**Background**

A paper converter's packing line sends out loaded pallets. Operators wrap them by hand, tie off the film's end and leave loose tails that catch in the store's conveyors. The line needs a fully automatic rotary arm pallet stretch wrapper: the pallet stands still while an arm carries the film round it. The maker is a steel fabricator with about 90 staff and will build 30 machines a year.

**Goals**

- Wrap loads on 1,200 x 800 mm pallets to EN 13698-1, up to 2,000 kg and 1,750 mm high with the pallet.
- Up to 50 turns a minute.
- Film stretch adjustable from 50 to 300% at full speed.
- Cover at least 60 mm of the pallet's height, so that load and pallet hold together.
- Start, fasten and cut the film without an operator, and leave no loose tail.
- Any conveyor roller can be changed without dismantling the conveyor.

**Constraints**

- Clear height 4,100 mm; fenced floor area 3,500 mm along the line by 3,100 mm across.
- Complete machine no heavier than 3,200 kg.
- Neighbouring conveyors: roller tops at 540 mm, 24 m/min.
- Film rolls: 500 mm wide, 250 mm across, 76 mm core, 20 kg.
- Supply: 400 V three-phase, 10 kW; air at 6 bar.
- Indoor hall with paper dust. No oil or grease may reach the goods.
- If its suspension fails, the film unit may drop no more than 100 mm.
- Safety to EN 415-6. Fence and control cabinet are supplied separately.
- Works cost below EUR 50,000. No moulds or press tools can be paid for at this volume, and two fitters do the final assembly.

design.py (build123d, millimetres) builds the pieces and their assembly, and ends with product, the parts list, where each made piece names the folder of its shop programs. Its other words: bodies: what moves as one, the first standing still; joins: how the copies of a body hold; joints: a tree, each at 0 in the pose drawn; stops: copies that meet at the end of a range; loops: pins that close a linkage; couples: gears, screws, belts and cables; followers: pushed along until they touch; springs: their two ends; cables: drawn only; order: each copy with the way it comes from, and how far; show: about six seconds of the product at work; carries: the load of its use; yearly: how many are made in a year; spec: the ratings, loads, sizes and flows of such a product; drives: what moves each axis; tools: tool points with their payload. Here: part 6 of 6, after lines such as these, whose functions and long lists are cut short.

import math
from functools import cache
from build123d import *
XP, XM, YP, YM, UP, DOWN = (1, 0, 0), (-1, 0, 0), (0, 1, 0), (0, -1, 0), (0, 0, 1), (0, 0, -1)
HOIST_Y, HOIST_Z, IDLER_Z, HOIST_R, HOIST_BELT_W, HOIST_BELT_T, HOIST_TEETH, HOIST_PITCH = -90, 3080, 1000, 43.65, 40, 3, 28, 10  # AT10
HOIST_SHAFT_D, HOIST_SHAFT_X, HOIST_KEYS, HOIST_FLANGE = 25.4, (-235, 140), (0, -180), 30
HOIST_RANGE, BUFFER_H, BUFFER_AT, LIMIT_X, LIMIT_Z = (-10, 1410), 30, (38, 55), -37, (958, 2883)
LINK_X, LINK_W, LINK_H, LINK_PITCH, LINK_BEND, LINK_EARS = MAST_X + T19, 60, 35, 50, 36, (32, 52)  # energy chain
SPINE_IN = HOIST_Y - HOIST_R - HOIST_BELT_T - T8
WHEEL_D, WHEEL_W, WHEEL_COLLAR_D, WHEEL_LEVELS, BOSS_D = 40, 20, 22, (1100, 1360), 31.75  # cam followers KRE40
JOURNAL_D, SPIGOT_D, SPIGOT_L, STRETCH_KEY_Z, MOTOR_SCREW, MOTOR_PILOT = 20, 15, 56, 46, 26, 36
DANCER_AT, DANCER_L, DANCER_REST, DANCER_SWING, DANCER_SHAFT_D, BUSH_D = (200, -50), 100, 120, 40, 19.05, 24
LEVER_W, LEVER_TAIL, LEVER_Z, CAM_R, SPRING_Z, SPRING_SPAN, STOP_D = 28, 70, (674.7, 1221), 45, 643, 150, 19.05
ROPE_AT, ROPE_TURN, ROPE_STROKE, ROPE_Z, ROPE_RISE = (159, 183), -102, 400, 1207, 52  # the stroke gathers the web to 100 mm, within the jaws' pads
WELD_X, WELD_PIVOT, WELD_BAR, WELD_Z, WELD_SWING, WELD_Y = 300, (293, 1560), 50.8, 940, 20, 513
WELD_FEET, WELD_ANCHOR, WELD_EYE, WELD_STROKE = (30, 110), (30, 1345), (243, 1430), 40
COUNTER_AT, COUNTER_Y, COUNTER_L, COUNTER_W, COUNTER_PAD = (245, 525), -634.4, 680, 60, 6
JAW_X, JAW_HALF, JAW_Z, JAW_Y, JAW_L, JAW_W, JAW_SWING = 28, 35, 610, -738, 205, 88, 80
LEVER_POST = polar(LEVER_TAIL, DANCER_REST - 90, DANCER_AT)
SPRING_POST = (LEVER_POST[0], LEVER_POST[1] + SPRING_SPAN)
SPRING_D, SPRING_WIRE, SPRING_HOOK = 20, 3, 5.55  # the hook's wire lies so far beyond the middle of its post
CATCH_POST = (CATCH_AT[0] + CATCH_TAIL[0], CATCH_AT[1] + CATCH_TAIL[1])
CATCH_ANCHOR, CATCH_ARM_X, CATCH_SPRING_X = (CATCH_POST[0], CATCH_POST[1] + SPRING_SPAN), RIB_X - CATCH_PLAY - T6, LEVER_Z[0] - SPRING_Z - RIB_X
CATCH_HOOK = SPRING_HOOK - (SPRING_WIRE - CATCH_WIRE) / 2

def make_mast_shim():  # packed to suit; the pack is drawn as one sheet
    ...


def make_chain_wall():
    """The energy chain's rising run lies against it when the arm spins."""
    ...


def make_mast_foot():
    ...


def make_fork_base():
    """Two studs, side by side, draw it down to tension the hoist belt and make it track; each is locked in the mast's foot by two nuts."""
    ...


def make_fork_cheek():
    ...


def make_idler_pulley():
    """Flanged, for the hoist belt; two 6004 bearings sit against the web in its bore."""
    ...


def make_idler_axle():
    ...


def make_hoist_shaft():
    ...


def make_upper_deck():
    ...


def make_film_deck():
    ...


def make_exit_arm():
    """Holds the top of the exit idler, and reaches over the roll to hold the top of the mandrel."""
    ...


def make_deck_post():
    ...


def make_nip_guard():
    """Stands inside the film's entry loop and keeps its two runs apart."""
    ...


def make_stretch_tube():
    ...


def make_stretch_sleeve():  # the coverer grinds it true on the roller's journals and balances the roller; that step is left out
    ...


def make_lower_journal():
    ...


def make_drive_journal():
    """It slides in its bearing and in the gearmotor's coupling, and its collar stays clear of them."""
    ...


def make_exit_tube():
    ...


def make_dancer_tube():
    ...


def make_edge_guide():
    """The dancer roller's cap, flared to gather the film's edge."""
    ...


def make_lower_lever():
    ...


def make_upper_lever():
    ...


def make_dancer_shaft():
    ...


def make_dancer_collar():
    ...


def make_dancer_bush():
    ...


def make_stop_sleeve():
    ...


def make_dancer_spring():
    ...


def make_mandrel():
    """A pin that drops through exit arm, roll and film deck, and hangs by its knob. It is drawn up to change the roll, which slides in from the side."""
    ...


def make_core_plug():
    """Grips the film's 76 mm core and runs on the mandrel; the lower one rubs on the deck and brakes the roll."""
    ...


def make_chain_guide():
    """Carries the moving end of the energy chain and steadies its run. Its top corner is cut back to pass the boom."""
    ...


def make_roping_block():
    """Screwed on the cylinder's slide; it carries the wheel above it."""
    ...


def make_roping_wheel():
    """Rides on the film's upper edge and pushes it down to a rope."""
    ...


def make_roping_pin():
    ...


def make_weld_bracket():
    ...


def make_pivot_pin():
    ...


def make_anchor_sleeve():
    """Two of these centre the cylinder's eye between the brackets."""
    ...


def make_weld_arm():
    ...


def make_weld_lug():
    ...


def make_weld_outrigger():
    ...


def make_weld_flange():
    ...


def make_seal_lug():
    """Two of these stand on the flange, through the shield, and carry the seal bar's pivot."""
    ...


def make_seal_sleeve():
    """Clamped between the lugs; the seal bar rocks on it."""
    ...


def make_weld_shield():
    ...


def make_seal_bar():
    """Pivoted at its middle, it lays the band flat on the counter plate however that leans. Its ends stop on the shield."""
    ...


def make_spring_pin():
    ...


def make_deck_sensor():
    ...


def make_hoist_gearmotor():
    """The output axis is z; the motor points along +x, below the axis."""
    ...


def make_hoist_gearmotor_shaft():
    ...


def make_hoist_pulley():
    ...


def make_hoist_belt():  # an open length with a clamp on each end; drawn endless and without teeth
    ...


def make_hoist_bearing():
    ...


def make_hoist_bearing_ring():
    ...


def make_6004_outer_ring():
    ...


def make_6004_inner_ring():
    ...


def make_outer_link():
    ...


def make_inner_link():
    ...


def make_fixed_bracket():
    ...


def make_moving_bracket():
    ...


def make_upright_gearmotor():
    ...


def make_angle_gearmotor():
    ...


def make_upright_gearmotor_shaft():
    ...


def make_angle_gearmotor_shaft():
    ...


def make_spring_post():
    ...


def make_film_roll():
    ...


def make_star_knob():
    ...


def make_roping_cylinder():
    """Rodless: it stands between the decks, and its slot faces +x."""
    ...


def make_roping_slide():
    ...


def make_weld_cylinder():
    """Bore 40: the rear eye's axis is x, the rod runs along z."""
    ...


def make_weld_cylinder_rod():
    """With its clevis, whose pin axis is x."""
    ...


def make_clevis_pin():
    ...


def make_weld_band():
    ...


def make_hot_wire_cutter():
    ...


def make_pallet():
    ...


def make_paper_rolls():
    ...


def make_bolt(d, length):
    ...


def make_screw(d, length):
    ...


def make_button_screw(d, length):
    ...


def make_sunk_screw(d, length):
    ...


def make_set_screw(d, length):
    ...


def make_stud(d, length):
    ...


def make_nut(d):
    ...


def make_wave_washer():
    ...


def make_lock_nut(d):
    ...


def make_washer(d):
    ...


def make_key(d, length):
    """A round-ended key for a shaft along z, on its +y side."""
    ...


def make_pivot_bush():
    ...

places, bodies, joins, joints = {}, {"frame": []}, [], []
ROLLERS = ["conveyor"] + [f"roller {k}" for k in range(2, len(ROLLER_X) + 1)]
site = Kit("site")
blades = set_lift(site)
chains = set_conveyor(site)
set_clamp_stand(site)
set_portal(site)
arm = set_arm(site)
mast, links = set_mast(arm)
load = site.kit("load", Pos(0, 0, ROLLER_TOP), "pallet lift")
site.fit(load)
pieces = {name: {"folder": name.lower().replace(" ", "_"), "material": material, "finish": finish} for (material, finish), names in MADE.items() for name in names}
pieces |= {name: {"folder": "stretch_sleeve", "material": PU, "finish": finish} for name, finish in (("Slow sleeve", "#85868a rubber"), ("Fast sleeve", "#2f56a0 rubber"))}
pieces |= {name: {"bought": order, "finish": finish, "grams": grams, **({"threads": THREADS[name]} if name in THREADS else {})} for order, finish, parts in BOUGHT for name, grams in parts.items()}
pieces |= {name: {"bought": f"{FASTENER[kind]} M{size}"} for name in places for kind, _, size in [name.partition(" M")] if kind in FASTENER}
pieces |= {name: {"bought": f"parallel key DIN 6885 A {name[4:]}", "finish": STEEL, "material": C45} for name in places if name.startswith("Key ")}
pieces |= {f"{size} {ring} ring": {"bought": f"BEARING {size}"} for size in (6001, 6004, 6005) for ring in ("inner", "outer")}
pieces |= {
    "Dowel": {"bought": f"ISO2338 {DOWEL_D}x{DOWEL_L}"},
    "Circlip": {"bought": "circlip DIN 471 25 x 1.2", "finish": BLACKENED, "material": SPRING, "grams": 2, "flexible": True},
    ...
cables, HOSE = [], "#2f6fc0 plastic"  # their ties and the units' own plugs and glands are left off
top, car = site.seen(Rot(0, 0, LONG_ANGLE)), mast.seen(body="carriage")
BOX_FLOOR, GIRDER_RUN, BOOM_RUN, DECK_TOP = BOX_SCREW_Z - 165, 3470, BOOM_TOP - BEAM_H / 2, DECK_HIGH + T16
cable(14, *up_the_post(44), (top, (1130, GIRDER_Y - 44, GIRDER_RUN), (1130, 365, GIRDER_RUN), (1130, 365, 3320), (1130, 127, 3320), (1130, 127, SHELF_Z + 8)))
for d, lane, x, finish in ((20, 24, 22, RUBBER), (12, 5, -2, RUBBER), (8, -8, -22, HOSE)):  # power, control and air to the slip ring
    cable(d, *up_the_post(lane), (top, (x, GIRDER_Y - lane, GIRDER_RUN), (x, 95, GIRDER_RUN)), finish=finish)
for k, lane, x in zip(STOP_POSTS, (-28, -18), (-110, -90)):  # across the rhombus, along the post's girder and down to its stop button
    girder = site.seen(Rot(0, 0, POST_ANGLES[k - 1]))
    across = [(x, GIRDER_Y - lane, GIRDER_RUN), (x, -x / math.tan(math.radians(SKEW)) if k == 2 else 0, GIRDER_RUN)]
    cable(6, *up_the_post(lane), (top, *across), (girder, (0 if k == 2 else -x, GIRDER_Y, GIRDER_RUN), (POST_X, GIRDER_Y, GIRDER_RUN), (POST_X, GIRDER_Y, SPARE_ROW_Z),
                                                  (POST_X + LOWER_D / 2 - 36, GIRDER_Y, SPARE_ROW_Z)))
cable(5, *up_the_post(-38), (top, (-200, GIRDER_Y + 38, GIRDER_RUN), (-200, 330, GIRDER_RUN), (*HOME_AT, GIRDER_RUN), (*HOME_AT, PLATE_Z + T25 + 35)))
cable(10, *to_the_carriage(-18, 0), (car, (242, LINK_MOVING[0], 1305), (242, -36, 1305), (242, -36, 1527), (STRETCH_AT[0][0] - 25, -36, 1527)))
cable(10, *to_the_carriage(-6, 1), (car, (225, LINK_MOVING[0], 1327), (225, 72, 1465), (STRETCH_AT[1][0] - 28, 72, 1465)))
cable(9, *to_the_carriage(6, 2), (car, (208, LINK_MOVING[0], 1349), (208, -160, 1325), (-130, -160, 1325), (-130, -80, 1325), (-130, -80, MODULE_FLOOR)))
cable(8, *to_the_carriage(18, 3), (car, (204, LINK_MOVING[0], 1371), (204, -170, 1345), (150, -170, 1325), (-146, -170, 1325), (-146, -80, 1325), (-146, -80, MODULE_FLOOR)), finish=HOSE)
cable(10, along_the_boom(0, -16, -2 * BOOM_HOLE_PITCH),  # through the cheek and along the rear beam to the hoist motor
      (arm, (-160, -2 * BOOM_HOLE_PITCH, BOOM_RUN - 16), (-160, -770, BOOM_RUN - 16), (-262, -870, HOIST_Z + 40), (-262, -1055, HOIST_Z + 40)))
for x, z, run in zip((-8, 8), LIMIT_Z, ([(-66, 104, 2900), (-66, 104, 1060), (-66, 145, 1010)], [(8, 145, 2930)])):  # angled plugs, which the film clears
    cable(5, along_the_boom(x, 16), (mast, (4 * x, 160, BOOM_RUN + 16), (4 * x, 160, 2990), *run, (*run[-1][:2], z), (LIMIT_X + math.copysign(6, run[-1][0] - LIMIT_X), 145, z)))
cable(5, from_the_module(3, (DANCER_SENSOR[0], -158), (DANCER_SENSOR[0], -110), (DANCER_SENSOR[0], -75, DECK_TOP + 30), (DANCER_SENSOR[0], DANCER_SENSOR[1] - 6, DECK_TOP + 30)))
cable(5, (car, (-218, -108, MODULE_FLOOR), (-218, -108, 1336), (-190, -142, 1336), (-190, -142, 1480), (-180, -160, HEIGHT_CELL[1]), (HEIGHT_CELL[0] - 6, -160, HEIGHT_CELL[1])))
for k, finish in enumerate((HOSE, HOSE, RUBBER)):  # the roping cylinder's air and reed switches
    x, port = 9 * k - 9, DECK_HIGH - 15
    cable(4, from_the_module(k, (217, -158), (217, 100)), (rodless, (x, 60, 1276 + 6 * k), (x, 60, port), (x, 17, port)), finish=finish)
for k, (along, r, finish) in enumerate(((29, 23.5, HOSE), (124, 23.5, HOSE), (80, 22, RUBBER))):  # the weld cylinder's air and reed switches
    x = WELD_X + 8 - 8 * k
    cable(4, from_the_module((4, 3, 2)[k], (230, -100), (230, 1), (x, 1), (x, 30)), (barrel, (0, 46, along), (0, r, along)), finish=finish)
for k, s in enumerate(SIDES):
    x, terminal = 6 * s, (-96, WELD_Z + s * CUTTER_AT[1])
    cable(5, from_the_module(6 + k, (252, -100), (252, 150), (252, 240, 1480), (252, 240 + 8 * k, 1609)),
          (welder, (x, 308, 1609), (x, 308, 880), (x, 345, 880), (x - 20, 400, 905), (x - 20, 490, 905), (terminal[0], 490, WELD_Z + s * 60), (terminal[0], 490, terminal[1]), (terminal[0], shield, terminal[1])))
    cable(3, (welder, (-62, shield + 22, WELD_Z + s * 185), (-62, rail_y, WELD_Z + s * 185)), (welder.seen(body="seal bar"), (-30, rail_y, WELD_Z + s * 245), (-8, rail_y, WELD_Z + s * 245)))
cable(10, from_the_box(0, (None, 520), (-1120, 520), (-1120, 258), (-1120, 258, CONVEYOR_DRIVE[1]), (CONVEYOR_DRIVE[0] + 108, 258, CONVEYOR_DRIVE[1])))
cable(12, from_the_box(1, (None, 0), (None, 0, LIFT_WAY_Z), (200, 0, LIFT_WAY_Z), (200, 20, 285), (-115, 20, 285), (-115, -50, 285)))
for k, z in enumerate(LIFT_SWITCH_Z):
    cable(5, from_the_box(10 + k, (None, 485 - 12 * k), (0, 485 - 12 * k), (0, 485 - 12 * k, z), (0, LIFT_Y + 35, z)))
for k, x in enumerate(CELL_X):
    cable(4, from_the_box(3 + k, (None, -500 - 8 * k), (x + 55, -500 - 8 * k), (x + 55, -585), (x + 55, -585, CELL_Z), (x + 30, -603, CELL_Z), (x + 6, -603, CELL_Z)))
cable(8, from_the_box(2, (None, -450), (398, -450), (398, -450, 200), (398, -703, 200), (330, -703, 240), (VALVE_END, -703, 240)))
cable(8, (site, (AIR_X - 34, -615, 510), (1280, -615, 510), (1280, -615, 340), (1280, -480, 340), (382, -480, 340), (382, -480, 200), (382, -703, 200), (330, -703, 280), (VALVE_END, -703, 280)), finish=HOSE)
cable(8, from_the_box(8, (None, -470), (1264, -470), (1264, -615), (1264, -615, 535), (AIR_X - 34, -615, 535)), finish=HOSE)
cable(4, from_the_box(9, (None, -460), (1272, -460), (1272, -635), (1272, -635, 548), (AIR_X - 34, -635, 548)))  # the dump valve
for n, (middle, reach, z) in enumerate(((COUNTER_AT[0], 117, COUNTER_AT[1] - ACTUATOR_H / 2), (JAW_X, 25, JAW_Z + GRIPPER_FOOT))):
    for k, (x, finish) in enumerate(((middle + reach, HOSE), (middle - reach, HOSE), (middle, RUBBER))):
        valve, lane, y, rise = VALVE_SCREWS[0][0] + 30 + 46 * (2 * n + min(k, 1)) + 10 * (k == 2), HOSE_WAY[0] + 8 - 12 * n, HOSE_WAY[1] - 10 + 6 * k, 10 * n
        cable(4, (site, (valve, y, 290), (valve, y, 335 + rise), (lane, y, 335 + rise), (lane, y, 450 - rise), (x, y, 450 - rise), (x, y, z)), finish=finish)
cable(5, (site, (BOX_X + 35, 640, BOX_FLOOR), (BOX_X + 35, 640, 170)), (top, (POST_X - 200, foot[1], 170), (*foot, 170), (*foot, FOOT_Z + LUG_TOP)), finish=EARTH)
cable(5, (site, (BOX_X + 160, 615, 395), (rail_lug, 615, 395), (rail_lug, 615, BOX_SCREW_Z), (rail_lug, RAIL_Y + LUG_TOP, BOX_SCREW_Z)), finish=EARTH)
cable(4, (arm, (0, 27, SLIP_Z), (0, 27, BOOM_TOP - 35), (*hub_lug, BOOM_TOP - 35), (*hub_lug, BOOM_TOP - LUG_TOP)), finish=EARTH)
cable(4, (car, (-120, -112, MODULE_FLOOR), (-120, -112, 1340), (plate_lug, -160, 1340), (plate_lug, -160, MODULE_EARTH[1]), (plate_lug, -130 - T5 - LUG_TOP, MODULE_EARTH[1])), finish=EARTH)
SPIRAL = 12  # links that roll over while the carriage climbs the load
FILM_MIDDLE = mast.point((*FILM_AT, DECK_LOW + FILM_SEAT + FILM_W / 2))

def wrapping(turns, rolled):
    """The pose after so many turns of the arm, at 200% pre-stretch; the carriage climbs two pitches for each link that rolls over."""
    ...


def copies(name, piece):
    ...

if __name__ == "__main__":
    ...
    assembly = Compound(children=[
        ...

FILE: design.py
        *copies("Nip guard", make_nip_guard()),  # Nip guard
        *copies("Dancer bush", make_dancer_bush()),  # Dancer bush
        *copies("Spring post", make_spring_post()),  # Spring post
        *copies("Exit tube", make_exit_tube()),  # Exit tube
        *copies("Button screw M6x25", make_button_screw(6, 25)),  # Button screw M6x25
        *copies("Roping cylinder", make_roping_cylinder()),  # Roping cylinder
        *copies("Roping slide", make_roping_slide()),  # Roping slide
        *copies("Roping block", make_roping_block()),  # Roping block
        *copies("Button screw M5x16", make_button_screw(5, 16)),  # Button screw M5x16
        *copies("Roping wheel", make_roping_wheel()),  # Roping wheel
        *copies("Roping pin", make_roping_pin()),  # Roping pin
        *copies("Button screw M8x30", make_button_screw(8, 30)),  # Button screw M8x30
        *copies("Button screw M5x25", make_button_screw(5, 25)),  # Button screw M5x25
        *copies("6004 outer ring", make_6004_outer_ring()),  # 6004 outer ring
        *copies("6004 inner ring", make_6004_inner_ring()),  # 6004 inner ring
        *copies("Stretch tube", make_stretch_tube()),  # Stretch tube
        *copies("Lower journal", make_lower_journal()),  # Lower journal
        *copies("Drive journal", make_drive_journal()),  # Drive journal
        *copies("Slow sleeve", make_stretch_sleeve()),  # Slow sleeve
        *copies("Key 5x5x32", make_key(SPIGOT_D, 32)),  # Key 5x5x32
        *copies("Fast sleeve", make_stretch_sleeve()),  # Fast sleeve
        *copies("Dancer shaft", make_dancer_shaft()),  # Dancer shaft
        *copies("Lower lever", make_lower_lever()),  # Lower lever
        *copies("Upper lever", make_upper_lever()),  # Upper lever
        *copies("Dancer collar", make_dancer_collar()),  # Dancer collar
        *copies("Dancer tube", make_dancer_tube()),  # Dancer tube
        *copies("Edge guide", make_edge_guide()),  # Edge guide
        *copies("Sunk screw M6x20", make_sunk_screw(6, 20)),  # Sunk screw M6x20
        *copies("Stop sleeve", make_stop_sleeve()),  # Stop sleeve
        *copies("Upper deck", make_upper_deck()),  # Upper deck
        *copies("Deck post", make_deck_post()),  # Deck post
        *copies("Screw M10x35", make_screw(10, 35)),  # Screw M10x35
        *copies("Deck sensor", make_deck_sensor()),  # Deck sensor
        *copies("Weld bracket", make_weld_bracket()),  # Weld bracket
        *copies("Screw M8x30", make_screw(8, 30)),  # Screw M8x30
        *copies("Weld arm", make_weld_arm()),  # Weld arm
        *copies("Weld lug", make_weld_lug()),  # Weld lug
        *copies("Weld outrigger", make_weld_outrigger()),  # Weld outrigger
        *copies("Weld flange", make_weld_flange()),  # Weld flange
        *copies("Seal lug", make_seal_lug()),  # Seal lug
        *copies("Weld shield", make_weld_shield()),  # Weld shield
        *copies("Button screw M8x12", make_button_screw(8, 12)),  # Button screw M8x12
        *copies("Seal bar", make_seal_bar()),  # Seal bar
        *copies("Weld band", make_weld_band()),  # Weld band
        *copies("Washer M5", make_washer(5)),  # Washer M5
        *copies("Screw M5x40", make_screw(5, 40)),  # Screw M5x40
        *copies("Seal sleeve", make_seal_sleeve()),  # Seal sleeve
        *copies("Wave washer M12", make_wave_washer()),  # Wave washer M12
        *copies("Bolt M8x50", make_bolt(8, 50)),  # Bolt M8x50
        *copies("Lock nut M8", make_lock_nut(8)),  # Lock nut M8
        *copies("Hot wire cutter", make_hot_wire_cutter()),  # Hot wire cutter
        *copies("Pivot bush", make_pivot_bush()),  # Pivot bush
        *copies("Pivot pin", make_pivot_pin()),  # Pivot pin
        *copies("Weld cylinder", make_weld_cylinder()),  # Weld cylinder
        *copies("Weld cylinder rod", make_weld_cylinder_rod()),  # Weld cylinder rod
        *copies("Clevis pin", make_clevis_pin()),  # Clevis pin
        *copies("Anchor sleeve", make_anchor_sleeve()),  # Anchor sleeve
        *copies("Bolt M12x100", make_bolt(12, 100)),  # Bolt M12x100
        *copies("Lock nut M12", make_lock_nut(12)),  # Lock nut M12
        *copies("Angle gearmotor", make_angle_gearmotor()),  # Angle gearmotor
        *copies("Angle gearmotor shaft", make_angle_gearmotor_shaft()),  # Angle gearmotor shaft
        *copies("Bolt M6x25", make_bolt(6, 25)),  # Bolt M6x25
        *copies("Upright gearmotor", make_upright_gearmotor()),  # Upright gearmotor
        *copies("Upright gearmotor shaft", make_upright_gearmotor_shaft()),  # Upright gearmotor shaft
        *copies("Chain guide", make_chain_guide()),  # Chain guide
        *copies("Dancer spring", make_dancer_spring()),  # Dancer spring
        *copies("Film deck", make_film_deck()),  # Film deck
        *copies("Exit arm", make_exit_arm()),  # Exit arm
        *copies("Core plug", make_core_plug()),  # Core plug
        *copies("Film roll", make_film_roll()),  # Film roll
        *copies("Mandrel", make_mandrel()),  # Mandrel
        *copies("Star knob", make_star_knob()),  # Star knob
        *copies("Mast foot", make_mast_foot()),  # Mast foot
        *copies("Fork base", make_fork_base()),  # Fork base
        *copies("Fork cheek", make_fork_cheek()),  # Fork cheek
        *copies("Stud M8x45", make_stud(8, 45)),  # Stud M8x45
        *copies("Nut M8", make_nut(8)),  # Nut M8
        *copies("Idler pulley", make_idler_pulley()),  # Idler pulley
        *copies("Idler axle", make_idler_axle()),  # Idler axle
        *copies("Chain wall", make_chain_wall()),  # Chain wall
        *copies("Button screw M6x8", make_button_screw(6, 8)),  # Button screw M6x8
        *copies("Fixed bracket", make_fixed_bracket()),  # Fixed bracket
        *copies("Moving bracket", make_moving_bracket()),  # Moving bracket
        *copies("Outer link", make_outer_link()),  # Outer link
        *copies("Inner link", make_inner_link()),  # Inner link
        *copies("Mast shim", make_mast_shim()),  # Mast shim
        *copies("Spring pin", make_spring_pin()),  # Spring pin
        *copies("Hoist gearmotor", make_hoist_gearmotor()),  # Hoist gearmotor
        *copies("Hoist gearmotor shaft", make_hoist_gearmotor_shaft()),  # Hoist gearmotor shaft
        *copies("Hoist pulley", make_hoist_pulley()),  # Hoist pulley
        *copies("Hoist shaft", make_hoist_shaft()),  # Hoist shaft
        *copies("Hoist key", make_key(HOIST_SHAFT_D, 40)),  # Hoist key
        *copies("Hoist bearing", make_hoist_bearing()),  # Hoist bearing
        *copies("Hoist bearing ring", make_hoist_bearing_ring()),  # Hoist bearing ring
        *copies("Screw M12x30", make_screw(12, 30)),  # Screw M12x30
        *copies("Set screw M6x6", make_set_screw(6, 6)),  # Set screw M6x6
        *copies("Hoist belt", make_hoist_belt()),  # Hoist belt
        *copies("Pallet", make_pallet()),  # Pallet
        *copies("Paper rolls", make_paper_rolls()),  # Paper rolls
    ])

product = {
    "name": "Rotary arm pallet stretch wrapper",
    "yearly": 30,
    "pieces": pieces,
    "bodies": bodies,
    "joins": joins,
    "joints": joints,
    "order": site.steps,
    "drives": [  # the air drives at 6 bar
        {"joint": "arm", "by": ["Arm gearmotor-1", "Arm gearmotor shaft-1"], "rated": 720, "peak": 1300, "speed": 300, "brake": True},
        {"joint": "carriage", "by": ["Hoist gearmotor-1", "Hoist gearmotor shaft-1"], "rated": 1900, "peak": 3400, "speed": 250, "brake": True},
        {"joint": "slow roller", "by": ["Upright gearmotor-1", "Upright gearmotor shaft-1"], "rated": 11, "peak": 28, "speed": 3600},
        {"joint": "fast roller", "by": ["Angle gearmotor-1", "Angle gearmotor shaft-1"], "rated": 10.5, "peak": 26, "speed": 5100},
        {"joint": "roping", "by": ["Roping cylinder-1", "Roping slide-1"], "rated": 125, "peak": 150, "speed": 300},
        {"joint": "weld arm", "by": ["Weld cylinder-1", "Weld cylinder rod-1"], "rated": 60, "peak": 75, "speed": 40},
        {"joint": "counter plate", "by": ["Rack actuator-1", "Rack actuator shaft-1"], "rated": 60, "peak": 60, "speed": 90},
        {"joint": "right jaw", "by": ["Gripper body-1", "Right finger-1"], "rated": 36, "peak": 36, "speed": 180},  # for both fingers
        {"joint": "lift crank", "by": ["Lift gearmotor-1", "Lift gearmotor shaft-1"], "rated": 1250, "peak": 2000, "speed": 48, "brake": True},
        {"joint": "conveyor", "by": ["Conveyor gearmotor-1", "Conveyor gearmotor shaft-1"], "rated": 78, "peak": 150, "speed": 516},
    ],
    "couples": [
        {"follows": "arm pinion", "drive": "arm", "between": ["Arm pinion-1", "Pulley ring-1"], "belt": "Arm belt-1"},
        {"follows": "hoist pulley", "drive": "carriage", "between": ["Hoist pulley-1", "Belt clamp-1"], "belt": "Hoist belt-1", "ratio": -360 / (HOIST_TEETH * HOIST_PITCH)},  # the pulley drives, and the clamp rides on the belt's straight run
        {"follows": "hoist idler", "drive": "hoist pulley", "between": ["Idler pulley-1", "Hoist pulley-1"], "belt": "Hoist belt-1"},
        {"follows": "left jaw", "drive": "right jaw", "ratio": 1, "between": ["Left finger-1", "Right finger-1"]},
        {"follows": "second crank", "drive": "lift crank", "between": ["Lift sprocket-2", "Lift sprocket-1"], "belt": "Lift chain-1"},
        {"follows": "conveyor motor", "drive": "conveyor", "between": ["Drive sprocket-1", "Conveyor roller-1"], "belt": chains[0]},
        *[{"follows": ROLLERS[k], "drive": ROLLERS[k - 1], "between": [f"Conveyor roller-{k + 1}", f"Conveyor roller-{k}"], "belt": chains[k]} for k in range(1, len(ROLLERS))],
    ],
    "followers": [{"joint": "pallet lift", "between": ["Cam track-1", "Cam roller-1"], "toward": -1}, {"joint": "fall catch", "between": ["Catch finger-1", "Hoist belt-1"], "toward": 1}],
    "loops": [
        {"between": ["weld rod", "weld arm"], "at": mast.point((WELD_X, *WELD_EYE)), "axis": mast.way(XP)},
        {"between": [links[-1].body, "carriage"], "at": links[-1].point((LINK_PITCH, 0, 0)), "axis": mast.way(XP)},
    ],
    "stops": [
        {"joint": "dancer", "at": 0, "between": ["Stop sleeve-1", "Lower deck-1"]},
        {"joint": "dancer", "at": DANCER_SWING, "between": ["Stop sleeve-1", "Lower deck-1"]},
        {"joint": "weld arm", "at": -WELD_SWING, "between": ["Weld arm-1", "Buffer-3"]},
        {"joint": "carriage", "at": HOIST_RANGE[0], "between": ["Trolley rib-1", "Buffer-4"]},
        {"joint": "carriage", "at": HOIST_RANGE[1], "between": ["Trolley rib-1", "Buffer-1"]},
    ],
    "springs": [
        {"copy": "Dancer spring-1", "from": ["dancer", mast.point((LEVER_POST[0], LEVER_POST[1] - SPRING_HOOK, SPRING_Z))], "to": ["carriage", mast.point((SPRING_POST[0], SPRING_POST[1] + SPRING_HOOK, SPRING_Z))]},
        {"copy": "Catch spring-1", "from": ["fall catch", mast.point((CATCH_SPRING_X, CATCH_POST[0], CATCH_POST[1] - CATCH_HOOK))],
         "to": ["carriage", mast.point((CATCH_SPRING_X, CATCH_ANCHOR[0], CATCH_ANCHOR[1] + CATCH_HOOK))]},
    ],
    "cables": cables,
    "tools": [{"on": "Mandrel-1", "at": FILM_MIDDLE, "payload_kg": 20}],
    "carries": [{"on": blades, "newtons": 20000}],
    # The pallet rises, the film is wound on, and the counter plate stands up under the last two layers. The last half turn is roped, the jaws take the rope, the band
    # welds the web, the wire cuts it between weld and jaws, and the plate is drawn out. The web itself is not drawn
    "show": [
        {"move": {"weld arm": -WELD_SWING, "lift crank": 140}, "seconds": 0.5},
        {"move": {"counter plate": 90}, "seconds": 0.5},
        {"move": {**wrapping(1, 0), "right jaw": JAW_SWING, "left jaw": JAW_SWING, "dancer": 25, "roping": 200}, "seconds": 1.2, "steady": True},
        *[{"move": {**wrapping(1 + k / 6, SPIRAL - abs(SPIRAL - k)), "roping": 0}, "seconds": 0.2, "steady": True} for k in range(1, 2 * SPIRAL + 1)],
        {"move": {**wrapping(5.5, 0), "counter plate": 0}, "seconds": 1, "steady": True},
        {"move": wrapping(6.5, 0), "seconds": 1.2, "steady": True},
        {"move": {**wrapping(7, 0), "roping": ROPE_STROKE}, "seconds": 0.8, "steady": True},
        {"move": {"right jaw": 0, "left jaw": 0}, "seconds": 0.4},
        {"move": {"weld arm": 0, "dancer": 0, "roping": 0}, "seconds": 0.5},
        {"move": {"weld arm": -WELD_SWING}, "seconds": 0.5},
        {"move": {"counter plate": 90, "lift crank": 0, "conveyor": 360}, "seconds": 1},
    ],
    "spec": {"grams": 2800000, "volts": 400, "watts": 10000,
             "loads": [  # centrifugal forces at 50 rpm: the whole carriage, the head that stands off its middle, and the film roll; then film and welder on the counter plate
                 {"on": "Spine-1", "newtons": 4100, "way": mast.way(YM), "at": mast.point((0, SPINE_IN, WHEEL_LEVELS[0]))},
                 {"on": "Upper deck-1", "newtons": 1300, "way": mast.way(YM), "at": mast.point((380, 50, DECK_TOP))},
                 {"on": "Mandrel-1", "newtons": 780, "way": mast.way(YM), "at": FILM_MIDDLE},
                 {"on": "Counter plate-1", "newtons": 225, "way": list(YP), "at": [COUNTER_AT[0], COUNTER_Y, WELD_Z]}]},
}
